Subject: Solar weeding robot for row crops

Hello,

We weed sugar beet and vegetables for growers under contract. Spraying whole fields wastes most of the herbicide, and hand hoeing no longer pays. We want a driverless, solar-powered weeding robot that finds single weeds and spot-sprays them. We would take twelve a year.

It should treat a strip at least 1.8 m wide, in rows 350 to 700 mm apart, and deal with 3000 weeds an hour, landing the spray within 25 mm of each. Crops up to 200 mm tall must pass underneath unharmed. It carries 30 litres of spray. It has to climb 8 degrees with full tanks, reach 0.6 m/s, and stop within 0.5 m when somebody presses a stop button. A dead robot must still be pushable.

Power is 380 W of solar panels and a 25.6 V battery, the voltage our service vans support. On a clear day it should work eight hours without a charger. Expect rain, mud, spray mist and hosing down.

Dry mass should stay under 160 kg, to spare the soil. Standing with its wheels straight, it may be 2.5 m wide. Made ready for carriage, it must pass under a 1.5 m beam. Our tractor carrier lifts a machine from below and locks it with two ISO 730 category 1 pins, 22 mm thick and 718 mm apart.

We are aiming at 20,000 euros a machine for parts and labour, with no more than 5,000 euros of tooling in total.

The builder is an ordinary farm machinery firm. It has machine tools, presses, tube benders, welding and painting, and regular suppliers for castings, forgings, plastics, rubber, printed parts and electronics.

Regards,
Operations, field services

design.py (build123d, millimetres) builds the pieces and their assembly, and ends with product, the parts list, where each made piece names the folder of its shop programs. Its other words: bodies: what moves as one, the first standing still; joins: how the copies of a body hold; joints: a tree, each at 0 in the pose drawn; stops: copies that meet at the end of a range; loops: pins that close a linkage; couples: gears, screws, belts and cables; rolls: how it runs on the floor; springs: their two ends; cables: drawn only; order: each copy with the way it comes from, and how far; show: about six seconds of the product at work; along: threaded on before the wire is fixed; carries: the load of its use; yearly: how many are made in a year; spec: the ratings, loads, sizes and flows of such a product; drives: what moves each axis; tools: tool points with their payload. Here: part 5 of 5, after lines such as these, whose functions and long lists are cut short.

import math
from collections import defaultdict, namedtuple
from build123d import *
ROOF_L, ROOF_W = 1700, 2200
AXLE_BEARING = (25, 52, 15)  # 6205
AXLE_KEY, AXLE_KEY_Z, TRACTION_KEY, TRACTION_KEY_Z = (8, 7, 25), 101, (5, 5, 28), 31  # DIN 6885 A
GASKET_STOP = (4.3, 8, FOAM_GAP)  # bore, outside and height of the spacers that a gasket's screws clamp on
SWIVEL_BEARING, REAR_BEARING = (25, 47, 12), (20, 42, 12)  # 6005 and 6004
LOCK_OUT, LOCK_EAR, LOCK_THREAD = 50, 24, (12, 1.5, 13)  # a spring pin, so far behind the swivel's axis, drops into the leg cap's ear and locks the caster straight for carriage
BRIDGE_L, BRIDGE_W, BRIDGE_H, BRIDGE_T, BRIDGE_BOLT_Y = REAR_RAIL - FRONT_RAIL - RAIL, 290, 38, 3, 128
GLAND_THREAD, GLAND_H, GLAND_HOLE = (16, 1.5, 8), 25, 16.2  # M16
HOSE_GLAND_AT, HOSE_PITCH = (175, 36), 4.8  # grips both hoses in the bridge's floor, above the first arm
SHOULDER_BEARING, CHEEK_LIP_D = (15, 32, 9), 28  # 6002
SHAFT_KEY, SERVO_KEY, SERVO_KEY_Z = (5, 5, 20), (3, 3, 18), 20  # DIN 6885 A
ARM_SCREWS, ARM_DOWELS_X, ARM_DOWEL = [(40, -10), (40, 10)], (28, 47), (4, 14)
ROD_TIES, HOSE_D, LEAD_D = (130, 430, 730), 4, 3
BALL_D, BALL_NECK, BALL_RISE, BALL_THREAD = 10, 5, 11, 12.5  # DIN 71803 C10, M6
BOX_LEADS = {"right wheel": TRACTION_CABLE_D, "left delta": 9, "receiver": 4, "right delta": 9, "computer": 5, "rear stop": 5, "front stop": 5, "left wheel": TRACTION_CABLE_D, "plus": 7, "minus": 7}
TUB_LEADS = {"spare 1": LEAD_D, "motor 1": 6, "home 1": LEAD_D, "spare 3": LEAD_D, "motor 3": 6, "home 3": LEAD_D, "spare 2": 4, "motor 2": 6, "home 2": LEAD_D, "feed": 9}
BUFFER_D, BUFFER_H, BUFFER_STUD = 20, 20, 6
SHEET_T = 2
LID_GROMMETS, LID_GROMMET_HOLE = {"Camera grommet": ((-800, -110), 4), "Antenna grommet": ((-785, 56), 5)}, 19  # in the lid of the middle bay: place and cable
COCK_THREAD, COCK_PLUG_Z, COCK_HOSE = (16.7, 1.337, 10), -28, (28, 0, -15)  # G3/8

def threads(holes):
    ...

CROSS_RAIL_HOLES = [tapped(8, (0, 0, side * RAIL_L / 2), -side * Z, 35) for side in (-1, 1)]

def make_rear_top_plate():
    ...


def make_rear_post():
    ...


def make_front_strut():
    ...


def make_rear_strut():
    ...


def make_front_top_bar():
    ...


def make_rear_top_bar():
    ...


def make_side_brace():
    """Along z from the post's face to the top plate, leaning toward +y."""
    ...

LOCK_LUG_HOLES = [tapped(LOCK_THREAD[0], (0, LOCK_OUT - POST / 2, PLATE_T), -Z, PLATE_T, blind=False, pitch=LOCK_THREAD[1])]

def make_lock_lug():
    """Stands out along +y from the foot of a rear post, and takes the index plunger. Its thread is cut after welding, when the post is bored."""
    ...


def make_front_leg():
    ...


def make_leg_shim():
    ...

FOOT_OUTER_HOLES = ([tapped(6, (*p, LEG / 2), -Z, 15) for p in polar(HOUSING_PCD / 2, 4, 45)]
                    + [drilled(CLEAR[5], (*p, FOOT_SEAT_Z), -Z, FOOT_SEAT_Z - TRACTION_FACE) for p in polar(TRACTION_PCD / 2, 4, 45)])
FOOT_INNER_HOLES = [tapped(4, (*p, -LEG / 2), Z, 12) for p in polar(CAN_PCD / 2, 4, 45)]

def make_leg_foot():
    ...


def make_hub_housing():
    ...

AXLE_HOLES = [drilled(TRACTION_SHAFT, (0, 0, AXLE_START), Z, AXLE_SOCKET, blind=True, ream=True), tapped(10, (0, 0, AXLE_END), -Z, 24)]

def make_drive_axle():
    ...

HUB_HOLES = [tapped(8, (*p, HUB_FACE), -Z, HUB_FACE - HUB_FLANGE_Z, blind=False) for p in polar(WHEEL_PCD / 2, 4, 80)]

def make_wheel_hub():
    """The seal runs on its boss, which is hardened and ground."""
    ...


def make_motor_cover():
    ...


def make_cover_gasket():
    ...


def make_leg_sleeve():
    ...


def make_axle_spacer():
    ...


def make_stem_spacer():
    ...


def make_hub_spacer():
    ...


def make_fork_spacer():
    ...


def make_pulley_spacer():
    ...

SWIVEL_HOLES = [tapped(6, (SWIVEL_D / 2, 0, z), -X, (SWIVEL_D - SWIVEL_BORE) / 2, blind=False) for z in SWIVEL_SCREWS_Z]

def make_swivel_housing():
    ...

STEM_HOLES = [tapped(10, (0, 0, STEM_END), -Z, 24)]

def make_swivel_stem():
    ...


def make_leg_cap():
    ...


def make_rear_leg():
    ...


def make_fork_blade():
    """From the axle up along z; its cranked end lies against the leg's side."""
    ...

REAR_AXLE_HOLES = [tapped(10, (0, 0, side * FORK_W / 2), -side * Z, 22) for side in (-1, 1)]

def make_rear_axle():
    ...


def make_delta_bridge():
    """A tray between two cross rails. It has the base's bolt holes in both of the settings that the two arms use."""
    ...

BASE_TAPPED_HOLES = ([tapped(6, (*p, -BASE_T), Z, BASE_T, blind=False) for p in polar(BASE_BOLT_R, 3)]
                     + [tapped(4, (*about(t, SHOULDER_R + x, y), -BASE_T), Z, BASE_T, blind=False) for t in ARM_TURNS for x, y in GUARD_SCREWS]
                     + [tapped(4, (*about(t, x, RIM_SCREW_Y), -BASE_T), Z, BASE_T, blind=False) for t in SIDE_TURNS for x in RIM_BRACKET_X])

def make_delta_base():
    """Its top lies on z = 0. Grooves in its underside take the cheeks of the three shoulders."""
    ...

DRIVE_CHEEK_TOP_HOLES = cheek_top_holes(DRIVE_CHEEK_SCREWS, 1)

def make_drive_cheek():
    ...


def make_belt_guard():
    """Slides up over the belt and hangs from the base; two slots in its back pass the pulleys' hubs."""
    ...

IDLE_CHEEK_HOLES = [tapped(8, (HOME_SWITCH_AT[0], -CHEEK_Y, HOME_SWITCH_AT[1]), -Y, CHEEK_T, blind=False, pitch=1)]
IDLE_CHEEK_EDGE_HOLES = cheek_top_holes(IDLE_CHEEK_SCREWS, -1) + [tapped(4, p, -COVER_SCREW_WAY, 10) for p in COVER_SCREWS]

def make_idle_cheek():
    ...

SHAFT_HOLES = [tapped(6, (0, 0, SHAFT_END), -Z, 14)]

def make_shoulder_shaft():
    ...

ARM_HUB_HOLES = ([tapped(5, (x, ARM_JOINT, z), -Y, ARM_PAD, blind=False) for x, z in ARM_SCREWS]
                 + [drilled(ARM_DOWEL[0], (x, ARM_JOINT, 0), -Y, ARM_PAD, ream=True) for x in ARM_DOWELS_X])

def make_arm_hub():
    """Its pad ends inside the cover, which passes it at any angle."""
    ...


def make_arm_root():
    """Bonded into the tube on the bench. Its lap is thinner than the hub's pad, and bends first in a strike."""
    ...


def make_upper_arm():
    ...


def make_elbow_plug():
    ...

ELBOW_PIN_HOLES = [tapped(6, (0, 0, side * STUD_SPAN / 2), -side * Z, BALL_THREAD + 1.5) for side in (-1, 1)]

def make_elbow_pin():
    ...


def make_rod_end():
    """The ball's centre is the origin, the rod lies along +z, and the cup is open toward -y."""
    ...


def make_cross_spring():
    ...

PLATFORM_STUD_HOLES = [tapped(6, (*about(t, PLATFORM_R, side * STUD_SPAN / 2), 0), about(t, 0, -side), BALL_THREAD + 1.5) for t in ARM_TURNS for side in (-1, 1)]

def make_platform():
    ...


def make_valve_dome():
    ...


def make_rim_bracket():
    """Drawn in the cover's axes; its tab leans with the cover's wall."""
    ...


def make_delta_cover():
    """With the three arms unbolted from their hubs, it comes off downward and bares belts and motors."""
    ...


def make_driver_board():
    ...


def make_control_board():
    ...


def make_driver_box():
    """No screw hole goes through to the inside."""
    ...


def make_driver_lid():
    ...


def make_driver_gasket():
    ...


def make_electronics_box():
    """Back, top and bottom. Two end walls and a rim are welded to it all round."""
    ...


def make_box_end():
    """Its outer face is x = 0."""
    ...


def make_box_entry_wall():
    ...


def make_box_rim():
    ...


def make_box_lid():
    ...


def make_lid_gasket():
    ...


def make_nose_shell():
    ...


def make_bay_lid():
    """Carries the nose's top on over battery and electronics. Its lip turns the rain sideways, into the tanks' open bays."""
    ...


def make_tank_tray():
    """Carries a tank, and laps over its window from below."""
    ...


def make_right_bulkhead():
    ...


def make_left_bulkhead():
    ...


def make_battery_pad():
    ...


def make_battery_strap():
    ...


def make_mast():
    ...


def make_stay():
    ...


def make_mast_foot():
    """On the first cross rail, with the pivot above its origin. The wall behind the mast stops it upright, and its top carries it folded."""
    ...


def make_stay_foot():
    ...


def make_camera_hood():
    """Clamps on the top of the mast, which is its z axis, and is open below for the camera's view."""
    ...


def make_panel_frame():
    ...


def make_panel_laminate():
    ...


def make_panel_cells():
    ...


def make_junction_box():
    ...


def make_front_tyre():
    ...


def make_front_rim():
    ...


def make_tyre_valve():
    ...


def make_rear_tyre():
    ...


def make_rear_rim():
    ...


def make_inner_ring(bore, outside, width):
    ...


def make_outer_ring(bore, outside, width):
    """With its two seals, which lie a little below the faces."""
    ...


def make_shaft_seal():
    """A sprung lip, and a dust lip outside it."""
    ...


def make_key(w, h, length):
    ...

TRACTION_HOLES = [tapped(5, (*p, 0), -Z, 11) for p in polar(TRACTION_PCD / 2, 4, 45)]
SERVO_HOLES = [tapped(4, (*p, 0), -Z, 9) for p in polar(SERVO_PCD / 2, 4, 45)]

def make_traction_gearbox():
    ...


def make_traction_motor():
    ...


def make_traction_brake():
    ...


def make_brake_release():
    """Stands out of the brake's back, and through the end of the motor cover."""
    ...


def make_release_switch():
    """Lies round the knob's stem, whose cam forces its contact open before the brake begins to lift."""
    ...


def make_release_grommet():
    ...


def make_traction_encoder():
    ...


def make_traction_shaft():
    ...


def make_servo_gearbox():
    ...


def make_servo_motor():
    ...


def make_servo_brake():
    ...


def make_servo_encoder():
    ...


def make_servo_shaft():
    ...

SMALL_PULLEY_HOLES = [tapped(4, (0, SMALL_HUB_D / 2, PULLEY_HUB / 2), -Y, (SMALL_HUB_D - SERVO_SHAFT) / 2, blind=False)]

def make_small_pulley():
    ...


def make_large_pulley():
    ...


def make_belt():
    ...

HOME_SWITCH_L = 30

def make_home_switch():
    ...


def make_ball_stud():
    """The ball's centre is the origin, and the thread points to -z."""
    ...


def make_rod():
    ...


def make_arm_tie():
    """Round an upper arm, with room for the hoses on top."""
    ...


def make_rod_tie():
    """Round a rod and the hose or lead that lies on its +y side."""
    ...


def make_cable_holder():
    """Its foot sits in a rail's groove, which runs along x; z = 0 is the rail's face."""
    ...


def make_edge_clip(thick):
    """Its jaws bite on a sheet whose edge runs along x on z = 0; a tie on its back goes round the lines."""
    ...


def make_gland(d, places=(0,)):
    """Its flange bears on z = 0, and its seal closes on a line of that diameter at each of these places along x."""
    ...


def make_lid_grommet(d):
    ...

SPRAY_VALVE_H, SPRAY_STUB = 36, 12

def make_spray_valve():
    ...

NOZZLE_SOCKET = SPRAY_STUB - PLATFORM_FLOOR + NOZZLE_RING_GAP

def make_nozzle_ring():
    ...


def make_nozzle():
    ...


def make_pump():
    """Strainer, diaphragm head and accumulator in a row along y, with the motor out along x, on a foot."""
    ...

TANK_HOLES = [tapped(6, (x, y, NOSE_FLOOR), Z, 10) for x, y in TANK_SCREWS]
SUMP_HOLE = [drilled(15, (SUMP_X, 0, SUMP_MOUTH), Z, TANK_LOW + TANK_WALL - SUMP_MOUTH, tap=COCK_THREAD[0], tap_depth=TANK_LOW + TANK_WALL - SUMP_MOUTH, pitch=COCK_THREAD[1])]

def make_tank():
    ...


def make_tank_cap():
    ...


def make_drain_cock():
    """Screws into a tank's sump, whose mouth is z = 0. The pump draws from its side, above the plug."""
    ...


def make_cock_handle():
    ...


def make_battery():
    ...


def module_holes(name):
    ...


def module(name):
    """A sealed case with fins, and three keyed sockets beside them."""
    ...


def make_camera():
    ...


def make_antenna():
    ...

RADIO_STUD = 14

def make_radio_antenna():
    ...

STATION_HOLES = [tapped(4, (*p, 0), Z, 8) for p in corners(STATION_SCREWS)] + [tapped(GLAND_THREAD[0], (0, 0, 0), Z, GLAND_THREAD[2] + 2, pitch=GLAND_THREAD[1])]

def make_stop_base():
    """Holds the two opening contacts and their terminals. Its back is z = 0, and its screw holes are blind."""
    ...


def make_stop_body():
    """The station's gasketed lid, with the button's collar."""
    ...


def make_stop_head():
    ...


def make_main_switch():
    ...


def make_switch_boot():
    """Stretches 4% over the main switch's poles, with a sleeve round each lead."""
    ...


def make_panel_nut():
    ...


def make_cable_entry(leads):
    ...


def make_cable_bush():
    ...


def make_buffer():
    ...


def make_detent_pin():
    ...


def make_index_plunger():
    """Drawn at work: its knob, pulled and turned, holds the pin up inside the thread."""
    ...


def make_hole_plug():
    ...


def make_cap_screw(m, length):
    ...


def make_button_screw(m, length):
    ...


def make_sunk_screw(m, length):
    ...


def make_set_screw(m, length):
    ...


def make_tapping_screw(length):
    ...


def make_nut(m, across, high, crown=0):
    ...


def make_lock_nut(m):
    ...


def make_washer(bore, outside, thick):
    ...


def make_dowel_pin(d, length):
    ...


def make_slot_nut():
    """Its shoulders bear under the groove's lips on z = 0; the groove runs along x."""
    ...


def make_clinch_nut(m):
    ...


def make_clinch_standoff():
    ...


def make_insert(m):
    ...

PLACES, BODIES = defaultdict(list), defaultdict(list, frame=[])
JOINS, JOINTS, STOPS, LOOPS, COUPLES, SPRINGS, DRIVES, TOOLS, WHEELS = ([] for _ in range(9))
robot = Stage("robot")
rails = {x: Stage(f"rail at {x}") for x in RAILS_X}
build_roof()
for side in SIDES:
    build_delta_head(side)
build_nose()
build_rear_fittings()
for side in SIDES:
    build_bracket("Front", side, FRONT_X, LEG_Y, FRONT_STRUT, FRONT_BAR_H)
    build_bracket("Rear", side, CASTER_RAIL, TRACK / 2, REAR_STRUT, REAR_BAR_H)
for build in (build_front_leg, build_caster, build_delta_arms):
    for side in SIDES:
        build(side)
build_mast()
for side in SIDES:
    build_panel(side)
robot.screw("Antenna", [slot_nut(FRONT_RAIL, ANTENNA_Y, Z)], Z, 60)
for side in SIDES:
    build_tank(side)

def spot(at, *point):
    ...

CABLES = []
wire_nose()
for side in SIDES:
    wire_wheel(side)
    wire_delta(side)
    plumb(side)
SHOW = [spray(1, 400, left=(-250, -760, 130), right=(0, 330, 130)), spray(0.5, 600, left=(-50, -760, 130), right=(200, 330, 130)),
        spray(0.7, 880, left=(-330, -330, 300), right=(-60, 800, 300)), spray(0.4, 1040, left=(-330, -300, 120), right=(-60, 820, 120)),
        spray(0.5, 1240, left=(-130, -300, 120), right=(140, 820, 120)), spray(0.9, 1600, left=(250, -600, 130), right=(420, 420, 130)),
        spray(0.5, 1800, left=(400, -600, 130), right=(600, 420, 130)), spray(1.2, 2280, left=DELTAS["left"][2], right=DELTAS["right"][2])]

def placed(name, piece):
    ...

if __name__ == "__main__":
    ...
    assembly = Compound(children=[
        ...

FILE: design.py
        *placed("Front top bar", make_front_top_bar()),  # Front top bar
        *placed("Front strut", make_front_strut()),  # Front strut
        *placed("Rear top plate", make_rear_top_plate()),  # Rear top plate
        *placed("Rear post", make_rear_post()),  # Rear post
        *placed("Rear top bar", make_rear_top_bar()),  # Rear top bar
        *placed("Rear strut", make_rear_strut()),  # Rear strut
        *placed("Side brace", make_side_brace()),  # Side brace
        *placed("Lock lug", make_lock_lug()),  # Lock lug
        *placed("Front leg", make_front_leg()),  # Front leg
        *placed("Leg shim", make_leg_shim()),  # Leg shim
        *placed("Leg sleeve", make_leg_sleeve()),  # Leg sleeve
        *placed("Leg foot", make_leg_foot()),  # Leg foot
        *placed("Hub housing", make_hub_housing()),  # Hub housing
        *placed("Wheel hub", make_wheel_hub()),  # Wheel hub
        *placed("Drive axle", make_drive_axle()),  # Drive axle
        *placed("Axle spacer", make_axle_spacer()),  # Axle spacer
        *placed("Motor cover", make_motor_cover()),  # Motor cover
        *placed("Cover gasket", make_cover_gasket()),  # Cover gasket
        *placed("Swivel housing", make_swivel_housing()),  # Swivel housing
        *placed("Swivel stem", make_swivel_stem()),  # Swivel stem
        *placed("Stem spacer", make_stem_spacer()),  # Stem spacer
        *placed("Leg cap", make_leg_cap()),  # Leg cap
        *placed("Rear leg", make_rear_leg()),  # Rear leg
        *placed("Fork blade", make_fork_blade()),  # Fork blade
        *placed("Rear axle", make_rear_axle()),  # Rear axle
        *placed("Hub spacer", make_hub_spacer()),  # Hub spacer
        *placed("Fork spacer", make_fork_spacer()),  # Fork spacer
        *placed("Delta bridge", make_delta_bridge()),  # Delta bridge
        *placed("Delta base", make_delta_base()),  # Delta base
        *placed("Delta cover", make_delta_cover()),  # Delta cover
        *placed("Rim bracket", make_rim_bracket()),  # Rim bracket
        *placed("Drive cheek", make_drive_cheek()),  # Drive cheek
        *placed("Idle cheek", make_idle_cheek()),  # Idle cheek
        *placed("Shoulder shaft", make_shoulder_shaft()),  # Shoulder shaft
        *placed("Pulley spacer", make_pulley_spacer()),  # Pulley spacer
        *placed("Belt guard", make_belt_guard()),  # Belt guard
        *placed("Arm hub", make_arm_hub()),  # Arm hub
        *placed("Arm root", make_arm_root()),  # Arm root
        *placed("Upper arm", make_upper_arm()),  # Upper arm
        *placed("Elbow plug", make_elbow_plug()),  # Elbow plug
        *placed("Elbow pin", make_elbow_pin()),  # Elbow pin
        *placed("Rod end", make_rod_end()),  # Rod end
        *placed("Cross spring", make_cross_spring()),  # Cross spring
        *placed("Platform", make_platform()),  # Platform
        *placed("Valve dome", make_valve_dome()),  # Valve dome
        *placed("Nose shell", make_nose_shell()),  # Nose shell
        *placed("Bay lid", make_bay_lid()),  # Bay lid
        *placed("Tank tray", make_tank_tray()),  # Tank tray
        *placed("Left bulkhead", make_left_bulkhead()),  # Left bulkhead
        *placed("Right bulkhead", make_right_bulkhead()),  # Right bulkhead
        *placed("Battery strap", make_battery_strap()),  # Battery strap
        *placed("Battery pad", make_battery_pad()),  # Battery pad
        *placed("Electronics box", make_electronics_box()),  # Electronics box
        *placed("Box end", make_box_end()),  # Box end
        *placed("Box entry wall", make_box_entry_wall()),  # Box entry wall
        *placed("Box rim", make_box_rim()),  # Box rim
        *placed("Box lid", make_box_lid()),  # Box lid
        *placed("Lid gasket", make_lid_gasket()),  # Lid gasket
        *placed("Driver box", make_driver_box()),  # Driver box
        *placed("Driver lid", make_driver_lid()),  # Driver lid
        *placed("Driver gasket", make_driver_gasket()),  # Driver gasket
        *placed("Driver board", make_driver_board()),  # Driver board
        *placed("Control board", make_control_board()),  # Control board
        *placed("Mast foot", make_mast_foot()),  # Mast foot
        *placed("Mast", make_mast()),  # Mast
        *placed("Stay foot", make_stay_foot()),  # Stay foot
        *placed("Stay", make_stay()),  # Stay
        *placed("Camera hood", make_camera_hood()),  # Camera hood
        *placed("Panel frame", make_panel_frame()),  # Panel frame
        *placed("Panel laminate", make_panel_laminate()),  # Panel laminate
        *placed("Panel cells", make_panel_cells()),  # Panel cells
        *placed("Junction box", make_junction_box()),  # Junction box
        *placed("Front tyre", make_front_tyre()),  # Front tyre
        *placed("Front rim", make_front_rim()),  # Front rim
        *placed("Tyre valve", make_tyre_valve()),  # Tyre valve
        *placed("Rear tyre", make_rear_tyre()),  # Rear tyre
        *placed("Rear rim", make_rear_rim()),  # Rear rim
        *placed("Traction gearbox", make_traction_gearbox()),  # Traction gearbox
        *placed("Traction motor", make_traction_motor()),  # Traction motor
        *placed("Traction brake", make_traction_brake()),  # Traction brake
        *placed("Traction encoder", make_traction_encoder()),  # Traction encoder
        *placed("Traction shaft", make_traction_shaft()),  # Traction shaft
        *placed("Brake release", make_brake_release()),  # Brake release
        *placed("Release switch", make_release_switch()),  # Release switch
        *placed("Release grommet", make_release_grommet()),  # Release grommet
        *placed("Servo gearbox", make_servo_gearbox()),  # Servo gearbox
        *placed("Servo motor", make_servo_motor()),  # Servo motor
        *placed("Servo brake", make_servo_brake()),  # Servo brake
        *placed("Servo encoder", make_servo_encoder()),  # Servo encoder
        *placed("Servo shaft", make_servo_shaft()),  # Servo shaft
        *placed("Small pulley", make_small_pulley()),  # Small pulley
        *placed("Large pulley", make_large_pulley()),  # Large pulley
        *placed("Belt", make_belt()),  # Belt
        *placed("Home switch", make_home_switch()),  # Home switch
        *placed("Ball stud", make_ball_stud()),  # Ball stud
        *placed("Rod", make_rod()),  # Rod
        *placed("Arm tie", make_arm_tie()),  # Arm tie
        *placed("Rod tie", make_rod_tie()),  # Rod tie
        *placed("Cable bush", make_cable_bush()),  # Cable bush
        *placed("Cable holder", make_cable_holder()),  # Cable holder
        *placed("Flange clip", make_edge_clip(BRIDGE_T)),  # Flange clip
        *placed("Lip clip", make_edge_clip(SHEET_T)),  # Lip clip
        *placed("Cable gland", make_gland(BOX_LEADS["front stop"])),  # Cable gland
        *placed("Hose gland", make_gland(HOSE_D, (-HOSE_PITCH / 2, HOSE_PITCH / 2))),  # Hose gland
        *placed("Gland nut", make_nut(GLAND_THREAD[0], 22, 5)),  # Gland nut
        *placed("Camera grommet", make_lid_grommet(LID_GROMMETS["Camera grommet"][1])),  # Camera grommet
        *placed("Antenna grommet", make_lid_grommet(LID_GROMMETS["Antenna grommet"][1])),  # Antenna grommet
        *placed("Spray valve", make_spray_valve()),  # Spray valve
        *placed("Nozzle", make_nozzle()),  # Nozzle
        *placed("Nozzle ring", make_nozzle_ring()),  # Nozzle ring
        *placed("Pump", make_pump()),  # Pump
        *placed("Tank", make_tank()),  # Tank
        *placed("Tank cap", make_tank_cap()),  # Tank cap
        *placed("Drain cock", make_drain_cock()),  # Drain cock
        *placed("Cock handle", make_cock_handle()),  # Cock handle
        *placed("Battery", make_battery()),  # Battery
        *placed("Vision computer", module("Vision computer")),  # Vision computer
        *placed("GNSS receiver", module("GNSS receiver")),  # GNSS receiver
        *placed("Solar charger", module("Solar charger")),  # Solar charger
        *placed("Camera", make_camera()),  # Camera
        *placed("Antenna", make_antenna()),  # Antenna
        *placed("Radio antenna", make_radio_antenna()),  # Radio antenna
        *placed("Stop station base", make_stop_base()),  # Stop station base
        *placed("Stop button body", make_stop_body()),  # Stop button body
        *placed("Stop button head", make_stop_head()),  # Stop button head
        *placed("Main switch", make_main_switch()),  # Main switch
        *placed("Switch boot", make_switch_boot()),  # Switch boot
        *placed("Panel nut", make_panel_nut()),  # Panel nut
        *placed("Box entry", make_cable_entry(BOX_LEADS)),  # Box entry
        *placed("Driver entry", make_cable_entry(TUB_LEADS)),  # Driver entry
        *placed("Rubber buffer", make_buffer()),  # Rubber buffer
        *placed("Detent pin", make_detent_pin()),  # Detent pin
        *placed("Index plunger", make_index_plunger()),  # Index plunger
        *placed("Hole plug", make_hole_plug()),  # Hole plug
        *placed("Slot nut", make_slot_nut()),  # Slot nut
        *placed("Shaft seal", make_shaft_seal()),  # Shaft seal
        *placed("Key 3x3x18", make_key(*SERVO_KEY)),  # Key 3x3x18
        *placed("Key 5x5x20", make_key(*SHAFT_KEY)),  # Key 5x5x20
        *placed("Key 5x5x28", make_key(*TRACTION_KEY)),  # Key 5x5x28
        *placed("Key 8x7x25", make_key(*AXLE_KEY)),  # Key 8x7x25
        *placed("Dowel pin 4x14", make_dowel_pin(*ARM_DOWEL)),  # Dowel pin 4x14
        *placed("Gasket stop", make_washer(*GASKET_STOP)),  # Gasket stop
        *placed("Washer M6", make_washer(6.4, 25, 1.5)),  # Washer M6
        *placed("Washer M10", make_washer(10.5, 30, 2.5)),  # Washer M10
        *placed("Thin nut M8", make_nut(8, 13, 4)),  # Thin nut M8
        *placed("Clinch standoff", make_clinch_standoff()),  # Clinch standoff
        *placed("Insert M3x4", make_insert(3)),  # Insert M3x4
        *placed("Insert M4x6", make_insert(4)),  # Insert M4x6
        *placed("6002 inner ring", make_inner_ring(*SHOULDER_BEARING)),  # 6002 inner ring
        *placed("6002 outer ring", make_outer_ring(*SHOULDER_BEARING)),  # 6002 outer ring
        *placed("6004 inner ring", make_inner_ring(*REAR_BEARING)),  # 6004 inner ring
        *placed("6004 outer ring", make_outer_ring(*REAR_BEARING)),  # 6004 outer ring
        *placed("6005 inner ring", make_inner_ring(*SWIVEL_BEARING)),  # 6005 inner ring
        *placed("6005 outer ring", make_outer_ring(*SWIVEL_BEARING)),  # 6005 outer ring
        *placed("6205 inner ring", make_inner_ring(*AXLE_BEARING)),  # 6205 inner ring
        *placed("6205 outer ring", make_outer_ring(*AXLE_BEARING)),  # 6205 outer ring
        *placed("Button screw M3x6", make_button_screw(3, 6)),  # Button screw M3x6
        *placed("Button screw M4x8", make_button_screw(4, 8)),  # Button screw M4x8
        *placed("Button screw M4x10", make_button_screw(4, 10)),  # Button screw M4x10
        *placed("Button screw M6x10", make_button_screw(6, 10)),  # Button screw M6x10
        *placed("Button screw M6x12", make_button_screw(6, 12)),  # Button screw M6x12
        *placed("Button screw M8x14", make_button_screw(8, 14)),  # Button screw M8x14
        *placed("Button screw M10x20", make_button_screw(10, 20)),  # Button screw M10x20
        *placed("Cap screw M4x12", make_cap_screw(4, 12)),  # Cap screw M4x12
        *placed("Cap screw M4x16", make_cap_screw(4, 16)),  # Cap screw M4x16
        *placed("Cap screw M4x20", make_cap_screw(4, 20)),  # Cap screw M4x20
        *placed("Cap screw M4x25", make_cap_screw(4, 25)),  # Cap screw M4x25
        *placed("Cap screw M5x16", make_cap_screw(5, 16)),  # Cap screw M5x16
        *placed("Cap screw M5x20", make_cap_screw(5, 20)),  # Cap screw M5x20
        *placed("Cap screw M6x16", make_cap_screw(6, 16)),  # Cap screw M6x16
        *placed("Cap screw M6x20", make_cap_screw(6, 20)),  # Cap screw M6x20
        *placed("Cap screw M6x55", make_cap_screw(6, 55)),  # Cap screw M6x55
        *placed("Cap screw M8x12", make_cap_screw(8, 12)),  # Cap screw M8x12
        *placed("Cap screw M8x14", make_cap_screw(8, 14)),  # Cap screw M8x14
        *placed("Cap screw M8x16", make_cap_screw(8, 16)),  # Cap screw M8x16
        *placed("Cap screw M8x18", make_cap_screw(8, 18)),  # Cap screw M8x18
        *placed("Cap screw M8x20", make_cap_screw(8, 20)),  # Cap screw M8x20
        *placed("Cap screw M8x30", make_cap_screw(8, 30)),  # Cap screw M8x30
        *placed("Cap screw M8x40", make_cap_screw(8, 40)),  # Cap screw M8x40
        *placed("Cap screw M8x65", make_cap_screw(8, 65)),  # Cap screw M8x65
        *placed("Cap screw M8x75", make_cap_screw(8, 75)),  # Cap screw M8x75
        *placed("Clinch nut M4", make_clinch_nut(4)),  # Clinch nut M4
        *placed("Clinch nut M6", make_clinch_nut(6)),  # Clinch nut M6
        *placed("Lock nut M4", make_lock_nut(4)),  # Lock nut M4
        *placed("Lock nut M6", make_lock_nut(6)),  # Lock nut M6
        *placed("Lock nut M8", make_lock_nut(8)),  # Lock nut M8
        *placed("Nylon washer M6", make_washer(6.4, 12, 1.6)),  # Nylon washer M6
        *placed("Set screw M4x4", make_set_screw(4, 4)),  # Set screw M4x4
        *placed("Set screw M8x16", make_set_screw(8, 16)),  # Set screw M8x16
        *placed("Sunk screw M5x16", make_sunk_screw(5, 16)),  # Sunk screw M5x16
        *placed("Tapping screw 2.9x9.5", make_tapping_screw(9.5)),  # Tapping screw 2.9x9.5
        *placed("Tapping screw 2.9x19", make_tapping_screw(19)),  # Tapping screw 2.9x19
    ])


# ================================================================ what each piece is
ALU, SHEET, SECTION, STEEL, STAINLESS = "aluminium 6061-T6", "aluminium 5052-H32", "aluminium 6063-T6", "mild steel S235", "stainless steel 303"
BLACK, GREEN, BRIGHT = "#141516 paint", "#46b42d paint", "aluminium"
FOAM = ("foam", "black rubber")  # closed-cell EPDM sponge

MADE = {  # material, finish, holes with threads
    "Side rail": (SECTION, BLACK), "Front end rail": (SECTION, BLACK), "End rail": (SECTION, BLACK), "Cross rail": (SECTION, BRIGHT, CROSS_RAIL_HOLES),
    "Rail shim": (SHEET, BRIGHT), "Rail dowel": (STAINLESS, "stainless steel"), "Panel clamp": (SECTION, BRIGHT), "Clamp pad": ("rubber EPDM", "black rubber"),
    "Hitch lug": (STEEL, BLACK), "Stop bracket": (SHEET, BLACK),
    "Front top plate": (SHEET, GREEN), "Front post": (SECTION, GREEN), "Front top bar": (SECTION, GREEN), "Front strut": (SHEET, GREEN),
    "Rear top plate": (SHEET, GREEN), "Rear post": (SECTION, GREEN), "Rear top bar": (SECTION, GREEN), "Rear strut": (SHEET, GREEN), "Side brace": (SECTION, GREEN),
    "Lock lug": (SHEET, GREEN, LOCK_LUG_HOLES),
    "Front leg": (SECTION, BLACK), "Leg shim": (SHEET, BRIGHT), "Leg sleeve": (ALU, BRIGHT),
    "Leg foot": (ALU, BLACK, FOOT_OUTER_HOLES + FOOT_INNER_HOLES), "Hub housing": (ALU, BLACK), "Wheel hub": ("steel C45", "zinc steel", HUB_HOLES),
    "Drive axle": ("steel C45", "blackened steel", AXLE_HOLES), "Axle spacer": (ALU, BRIGHT), "Motor cover": ("PA12", "black plastic"), "Cover gasket": FOAM,
    "Swivel housing": (ALU, BRIGHT, SWIVEL_HOLES), "Swivel stem": ("structural steel S355", BLACK, STEM_HOLES), "Stem spacer": (ALU, BRIGHT), "Leg cap": (STEEL, BLACK), "Rear leg": (STEEL, BLACK),
    "Fork blade": (STEEL, BLACK), "Rear axle": (STAINLESS, "stainless steel", REAR_AXLE_HOLES), "Hub spacer": (ALU, BRIGHT), "Fork spacer": (ALU, BRIGHT),
    "Delta bridge": (SHEET, BLACK), "Delta base": (ALU, BRIGHT, BASE_TAPPED_HOLES), "Delta cover": ("ASA", "#17181a plastic"), "Rim bracket": (SHEET, BRIGHT),
    "Drive cheek": (ALU, BRIGHT, DRIVE_CHEEK_TOP_HOLES), "Idle cheek": (ALU, BRIGHT, IDLE_CHEEK_HOLES + IDLE_CHEEK_EDGE_HOLES),
    "Shoulder shaft": (STAINLESS, "stainless steel", SHAFT_HOLES), "Pulley spacer": (ALU, BRIGHT), "Belt guard": ("PA12", "black plastic"), "Arm hub": (ALU, BRIGHT, ARM_HUB_HOLES),
    "Arm root": (ALU, BRIGHT), "Upper arm": (SECTION, BRIGHT), "Elbow plug": (ALU, BRIGHT), "Elbow pin": (ALU, BRIGHT, ELBOW_PIN_HOLES), "Rod end": ("PA12", "black plastic"),
    "Cross spring": ("stainless steel 304", "stainless steel"), "Platform": (ALU, BRIGHT, PLATFORM_STUD_HOLES), "Valve dome": ("PA12", "black plastic"),
    "Nose shell": (SHEET, BLACK), "Bay lid": (SHEET, BLACK), "Tank tray": (SHEET, BLACK), "Left bulkhead": (SHEET, BLACK), "Right bulkhead": (SHEET, BLACK),
    "Battery strap": (SHEET, BRIGHT), "Battery pad": FOAM,
    "Electronics box": (SHEET, BLACK), "Box end": (SHEET, BLACK), "Box entry wall": (SHEET, BLACK), "Box rim": (SHEET, BLACK), "Box lid": (SHEET, BLACK), "Lid gasket": FOAM,
    "Driver box": ("PA12", BLACK), "Driver lid": (SHEET, BRIGHT), "Driver gasket": FOAM,
    "Driver board": ("FR4", "green"), "Control board": ("FR4", "green"),
    "Mast foot": (ALU, BLACK), "Mast": (SECTION, BLACK), "Stay foot": (SHEET, BRIGHT), "Stay": (SECTION, BRIGHT), "Camera hood": ("PA12", GREEN),
}
STANDARDS = {"Cap screw": "ISO4762", "Button screw": "ISO7380", "Sunk screw": "ISO10642", "Set screw": "ISO4026", "Tapping screw": "TAPPING",
             "Lock nut": "ISO10511", "Clinch nut": "CLINCH", "Insert": "INSERT", "Nylon washer": "NYLON", "Dowel pin": "ISO2338"}


def thread(male, d, pitch, start, end):
    return {"male": male, "d": d, "pitch": pitch, "from": [0, 0, start], "to": [0, 0, end]}


def unit(name, material, finish, grams, *listed, **more):
    return {"bought": name, "material": material, "finish": finish, "grams": grams, **({"threads": list(listed)} if listed else {}), **more}


PANEL = "solar panel 190 W, 32 V 6 A, 60 cells in polymer laminate, aluminium frame"
TRACTION = "brushless gear motor 24 V 200 W, planetary gearbox 100:1, 90% efficient, 45 N m, 75 peak, spring brake 0.5 N m 9 W with hand release and its opening contact, Hall sensors and encoder"
SERVO = "brushless servo gear motor 24 V 100 W, planetary gearbox 10:1, 2.5 N m, spring brake 6 W, Hall sensors and encoder"
FRONT_WHEEL, REAR_WHEEL = "pneumatic wheel 3.50-10, lug tread, steel rim, 4 bolts on 100", "pneumatic wheel 3.00-8, grey ribbed tyre, polymer rim for bearings 6004"
TANK, STOP = "polyethylene tank 15 l with a 100 mm neck, vented cap, G3/8 sump and four M6 inserts", "emergency stop station 68 x 68, IP66, latching mushroom button, two opening contacts 24 V 6 A, M16 entry and four M4 inserts in its back"
COCK, ENTRY_FRAME = "polypropylene drain cock G3/8, FKM seals, with a self-closing side coupling for a 6 mm hose", "split cable entry frame with gasket and ten slit inserts, IP66, for leads of "
BOUGHT = {
    "Panel frame": unit(PANEL, SECTION, BLACK, 2300), "Panel laminate": unit(PANEL, "PET", "#15171c plastic", 3900),
    "Panel cells": unit(PANEL, "glass", "#101a33 paint", 650),
    "Junction box": unit(PANEL, "PC", "black plastic", 150),
    "Front tyre": unit(FRONT_WHEEL, "rubber", "black rubber", 2500), "Front rim": unit(FRONT_WHEEL, "steel DC01", "#8d979e paint", 1900), "Tyre valve": unit(FRONT_WHEEL, "rubber", "black rubber", 10),
    "Rear tyre": unit(REAR_WHEEL, "rubber", "#b4b2a5 plastic", 1500), "Rear rim": unit(REAR_WHEEL, "PP", "#a9a9a2 plastic", 600),
    "Traction gearbox": unit(TRACTION, "steel C45", "blackened steel", 1300, *threads(TRACTION_HOLES)), "Traction motor": unit(TRACTION, ALU, BLACK, 850),
    "Traction brake": unit(TRACTION, "steel C45", "zinc steel", 400), "Traction encoder": unit(TRACTION, "PA6", "black plastic", 40), "Traction shaft": unit(TRACTION, "alloy steel 42CrMo4", "steel", 70),
    "Brake release": unit(TRACTION, "PA6", "black plastic", 15), "Release switch": unit(TRACTION, "PA6", "black plastic", 18),
    "Release grommet": unit("rubber grommet for a 25 mm hole, 25 x 19, 2.5 mm panel", "rubber EPDM", "black rubber", 2),
    "Servo gearbox": unit(SERVO, "steel C45", "steel", 480, *threads(SERVO_HOLES)), "Servo motor": unit(SERVO, ALU, BLACK, 400),
    "Servo brake": unit(SERVO, "steel C45", "zinc steel", 180), "Servo encoder": unit(SERVO, "PA6", "black plastic", 25), "Servo shaft": unit(SERVO, "alloy steel 42CrMo4", "steel", 20),
    "Small pulley": unit("timing pulley HTD 5M, 16 teeth, 15 mm belt, bore 10, keyway", ALU, BRIGHT, 25, *threads(SMALL_PULLEY_HOLES)),
    "Large pulley": unit("timing pulley HTD 5M, 48 teeth, 15 mm belt, bore 15, keyway", ALU, BRIGHT, 150),
    "Belt": unit("timing belt round-tooth 5 mm, 15 wide, endless, 350 long, 70 teeth", "rubber", "black rubber", 18, flexible=True),
    "Home switch": unit("inductive proximity switch M8 x 1, 24 V, PNP, range 3 mm on all metals", "stainless steel 304", "stainless steel", 10, thread(True, 8, 1, 0, HOME_SWITCH_L)),
    "Ball stud": unit("ball stud DIN71803 C10, M6, stainless", "stainless steel 304", "stainless steel", 9, thread(True, 6, 1, -BALL_RISE, -BALL_RISE - BALL_THREAD)),
    "Rod": unit("carbon fibre tube 10 x 8, cut to 776", "carbon fibre", "#18191b plastic", 34),
    "Arm tie": unit("nylon tie, 4.8 wide", "PA6", "black plastic", 1, flexible=True), "Rod tie": unit("nylon tie, 2.5 wide", "PA6", "black plastic", 0.3, flexible=True),
    "Cable bush": unit("rubber grommet for a 19 mm hole in 8 mm plate, cable 8 mm", "rubber EPDM", "black rubber", 2),
    "Cable holder": unit("clip-in cable holder for slot 8", "PA6", "black plastic", 2.5),
    **{name: unit(f"edge clip for {thick} mm sheet, with a steel claw and a releasable tie", "PA6", "black plastic", 2) for name, thick in (("Flange clip", BRIDGE_T), ("Lip clip", SHEET_T))},
    **{name: unit(f"slit sealing grommet for a {LID_GROMMET_HOLE} mm hole in 2 mm sheet, IP66, cable {d} mm", "rubber EPDM", "black rubber", 2) for name, (_, d) in LID_GROMMETS.items()},
    **{name: unit(f"polyamide gland M16 x 1.5, IP68, with a sealing insert for {lines}", "PA6", "black plastic", 7, thread(True, *GLAND_THREAD[:2], 0, -GLAND_THREAD[2]))
       for name, lines in (("Cable gland", "one cable of 5 mm"), ("Hose gland", "two lines of 4 mm"))},
    "Gland nut": unit("polyamide lock nut for a gland, M16 x 1.5", "PA6", "black plastic", 1.5, thread(False, *GLAND_THREAD[:2], 0, 5)),
    "Spray valve": unit("solenoid valve 24 V 4 W, 2/2 normally closed, FKM seat, hose 4 mm", "PPS-GF40", "black plastic", 55, thread(True, 8, 1, 0, -SPRAY_STUB)),
    "Nozzle": unit("spot spray nozzle with anti-drip check valve, M8 x 1", "acetal (POM)", "white plastic", 4, thread(False, 8, 1, 0, -NOZZLE_SOCKET)),
    "Nozzle ring": {"bought": "ORING 3.5x1.5", "material": "rubber FKM"},
    "Pump": unit("diaphragm pump set 24 V 20 W, 3 bar, with strainer, pressure switch and accumulator", "PP", "black plastic", 650),
    "Tank": unit(TANK, "HDPE", "white plastic", 1150, *threads(TANK_HOLES + SUMP_HOLE)), "Tank cap": unit(TANK, "HDPE", "black plastic", 55),
    "Drain cock": unit(COCK, "PP", "black plastic", 18, thread(True, *COCK_THREAD[:2], 0, COCK_THREAD[2])), "Cock handle": unit(COCK, "PP", "black plastic", 4),
    "Battery": unit("lithium iron phosphate battery 25.6 V 24 Ah, 50 A, 100 A peak, IP67, with protection board, thermistor, fuse 60 A, and sealed sockets for load and charger", "ABS", "#2b2d30 plastic", 6000),
    "Vision computer": unit("vision computer 9 to 36 V 15 W, passively cooled, IP67, with CAN and wireless link", ALU, BLACK, 600, *threads(module_holes("Vision computer"))),
    "GNSS receiver": unit("RTK GNSS receiver 9 to 36 V 3 W, IP67, with mobile modem and tilt sensor", ALU, BRIGHT, 180, *threads(module_holes("GNSS receiver"))),
    "Solar charger": unit("step-up and step-down maximum power point solar charger, IP67, 15 to 50 V in, 28.4 V 15 A out, fuse 20 A", ALU, "#1f5fa8 paint", 700, *threads(module_holes("Solar charger"))),
    "Camera": unit("colour camera 1.3 megapixel, 12 V 3 W, with 4 mm lens", ALU, BLACK, 110),
    "Antenna": unit("GNSS helix antenna with compass, on an M8 post", "ASA", "white plastic", 70, thread(True, 8, 1.25, 0, -11)),
    "Radio antenna": unit("LTE and Wi-Fi antenna for a 22 mm hole, IP67, two coaxial leads", "ASA", "black plastic", 130, thread(True, 22, 1.5, 0, -RADIO_STUD)),
    "Stop station base": unit(STOP, "PC", "grey plastic", 95, *threads(STATION_HOLES)), "Stop button body": unit(STOP, "PC", "yellow plastic", 54), "Stop button head": unit(STOP, "PA6", "red plastic", 14),
    "Main switch": unit("battery isolator switch 22 mm, 48 V 100 A, IP67", "PA6", "black plastic", 70, thread(True, 22, 1.5, 0, -13)),
    "Switch boot": unit("rubber terminal boot for a 21 mm switch body, with two sleeves for 7 mm leads", "rubber EPDM", "black rubber", 7),
    "Panel nut": unit("fixing ring M22 x 1.5", "PA6", "grey plastic", 4, thread(False, 22, 1.5, 0, 6)),
    **{name: unit(ENTRY_FRAME + ", ".join(map(str, leads.values())), "PA6", "black plastic", 60) for name, leads in (("Box entry", BOX_LEADS), ("Driver entry", TUB_LEADS))},
    "Rubber buffer": unit("rubber buffer mount 20 x 20 M6, stud 6 mm and tapped hole", "rubber", "black rubber", 18, thread(True, 6, 1, 0, -BUFFER_STUD), thread(False, 6, 1, BUFFER_H, BUFFER_H - 9)),
    "Detent pin": unit("detent pin 6 x 50 with knob, stainless", "stainless steel 304", "stainless steel", 20),
    "Index plunger": unit("index plunger M12 x 1.5 with rest position, thread 13 long, pin 6, travel 6, stainless", "stainless steel 304", "stainless steel", 60, thread(True, *LOCK_THREAD[:2], 0, -LOCK_THREAD[2])),
    "Hole plug": unit("snap-in cap for a 16 mm hole in a wall of 0.8 to 3.2", "PA6", "black plastic", 1),
    "Slot nut": unit("sliding block for slot 8, M8, 22 long, zinc steel", STEEL, "zinc steel", 12.6, thread(False, 8, 1.25, 1.2, -6.4)),
    "Shaft seal": unit("rotary shaft seal 40 x 52 x 7, type AS with dust lip, nbr", "rubber NBR", "black rubber", 12),
    **{f"Key {w}x{h}x{long}": unit(f"parallel key DIN6885 A {w} x {h} x {long}, steel C45", "steel C45", "steel", grams)
       for (w, h, long), grams in ((SERVO_KEY, 1.2), (SHAFT_KEY, 3.7), (TRACTION_KEY, 5.3), (AXLE_KEY, 10.2))},
    "Gasket stop": unit("aluminium round spacer M4 x 2, plain, outside 8", ALU, BRIGHT, 0.2),
    "Washer M6": unit("large or penny washer M6, 25 x 1.5, zinc steel", STEEL, "zinc steel", 5.4), "Washer M10": unit("large or penny washer ISO7093 M10, 30 x 2.5, zinc steel", STEEL, "zinc steel", 12.2),
    "Thin nut M8": {"bought": "ISO4035 M8x1"}, "Clinch standoff": {"bought": "STANDOFF M3x8"},
    **{f"{size} {ring} ring": {"bought": f"BEARING {size}"} for size in (6002, 6004, 6005, 6205) for ring in ("inner", "outer")},  # all with two rubber seals
}


def described(name):
    if name in MADE:
        material, finish, *holes = MADE[name]
        return {"folder": name.lower().replace(" ", "_"), "material": material, "finish": finish, **({"threads": threads(holes[0])} if holes else {})}
    kind, _, size = name.rpartition(" ")
    if name in BOUGHT:
        return BOUGHT[name]
    if kind == "Tapping screw":  # those of the valve domes stand in the spray
        return {"bought": f"{STANDARDS[kind]} {size}", "material": "stainless steel 304", "finish": "stainless steel"}
    return {"bought": f"{STANDARDS[kind]} {size}", **({"finish": "zinc steel"} if kind.endswith("screw") else {})}


product = {
    "name": "Solar weeding robot",
    "yearly": 12,
    "pieces": {name: described(name) for name in PLACES},
    "bodies": dict(BODIES),
    # Aluminium is TIG welded and the steel forks MAG welded, with 3 mm fillets, before the paint.
    "joins": JOINS,
    # A shoulder has its whole stroke, but the controller keeps the rods within 42 degrees of skew and the two deltas apart.
    "joints": JOINTS,
    "stops": STOPS,
    "loops": LOOPS,
    "couples": COUPLES,
    "springs": SPRINGS,
    "rolls": {"along": [-1, 0, 0], "wheels": WHEELS},
    "drives": DRIVES,
    "tools": TOOLS,
    # Rails
    #   solar    two panels, 32 V 6 A each, by a 6 mm cable each to the charger; from it 15 A at most, by its 20 A fuse and a 7 mm cable,
    #            to the battery's charging socket, so that the open main switch leaves the robot dead in the sun as well
    #   battery  25.6 V, 24 Ah, 50 A and 100 A peak, own 60 A fuse; two 10 mm2 leads, plus through the main switch, to the control board's XT90 plug
    #   drives   battery rail through two 100 A DC relays in series: 47 A with all eight axes at rated torque, 89 A with all at their peak
    #              a delta   14 A, 29 A peak; 30 A fuse; 9 mm cable with 3 mm2 a pole to the first board in its driver box, links to the other two
    #              a wheel   9 A, 15 A peak; 20 A fuse; link to its board in the electronics box
    #            each pole and each phase has two Mega-Fit contacts of 20 A; the stop line and CAN have a plug of their own beside them
    #   stop     battery rail through a 5 A fuse and the two stop buttons, in two channels. Each channel holds one of the two relays; both together
    #            make the stop line, 2.3 A, which feeds all brakes, enables all half bridges, and charges the drives' 3500 uF through 20 ohms
    #            before the relays close. The controller reads both channels and both sides of each relay, and won't start on a welded contact.
    #            The second channel also runs through the contacts of both brake releases, so that nothing moves while a knob is turned
    #   logic    battery rail through a 3 A fuse: computer with camera, receiver, and 3.3 V 1 A
    # Each of the eight axes has a driver board on the CAN bus; it makes its own 5 V and 3.3 V. Without the stop line, or above 31 V on the
    # drives' rail, its gates shut the bridges and drop the brake, whatever its program does; a rolling motor then gives 24 V at most.
    # Pull-downs do the same while its controller is in reset. Its home input and its spare output have a 2 A fuse each, for their thin leads.
    #   wheel motor, 9 A rated and 15 A peak      three half bridges of its board; 8 mm cable along the rail and down the leg
    #   shoulder motor, 4 A rated and 9 A peak    three half bridges of its board; 6 mm cable over the bridge and down through the base
    #   spring brakes, 0.4 A at most              between the stop line and the board's brake output, in the motor's cable
    #   brake release contacts, 0.2 A             a plug each on the control board; two cores of the wheel's cable, and a 3 mm lead from the motor's socket
    #   Hall sensors and encoders, 5 V            the board's five sensor inputs, in the motor's cable
    #   home switches, 24 V                       the home input of each shoulder's board; 3 mm lead
    #   spray valves, 0.17 A                      spare outputs of the boards of a delta's first and third arm; 3 mm leads down the third arm
    #   pumps, 0.85 A                             spare output of the second arm's board; 4 mm cable over the bridge
    #   stop buttons, front and rear              one contact of each in either channel; a 5 mm cable with four cores each, through the station's gland
    #   camera                                    the vision computer; 4 mm cable through the nose's lid and up inside the mast
    #   GNSS antenna with compass                 the receiver; 5 mm cable through the nose's lid
    #   radio antenna                             the receiver's modem and the computer's wireless link; a 4 mm coaxial lead each
    # There is no fan. Charger (19 W), computer (15 W) and receiver (3 W) give their heat to their fins and the nose's floor, and run some 10 K
    # over the air; the electronics box holds 13 W and runs 17 K over it, a driver box 4 W and 8 K.
    # The pale lines are hoses: 6 mm from each tank to its pump, 4 mm from each pump to one valve on either platform. Clips hold them
    # along bridges and rails, and a gland grips each pair above its loop to the arm.
    "cables": CABLES,
    "order": robot.steps,
    "show": SHOW,
    "carries": [{"on": ["Tank-1", "Tank-2"], "newtons": 300}],  # 30 litres of spray
    # Tanks, pumps, hoses and valves are bought and carry the spray inside them; the flows follow it from each valve out of its nozzle.
    "spec": {"grams": 130000, "size": [None, ROOF_W, None], "volts": 25.6, "watts": 380,
             "flows": [{"of": "water", "bar": 3, "in": list(spot(at, 0, 0, 6 - NOZZLE_SOCKET)), "out": list(spot(at, 0, 0, -29)), "bore": 0.8} for at in PLACES["Nozzle"]]},
}
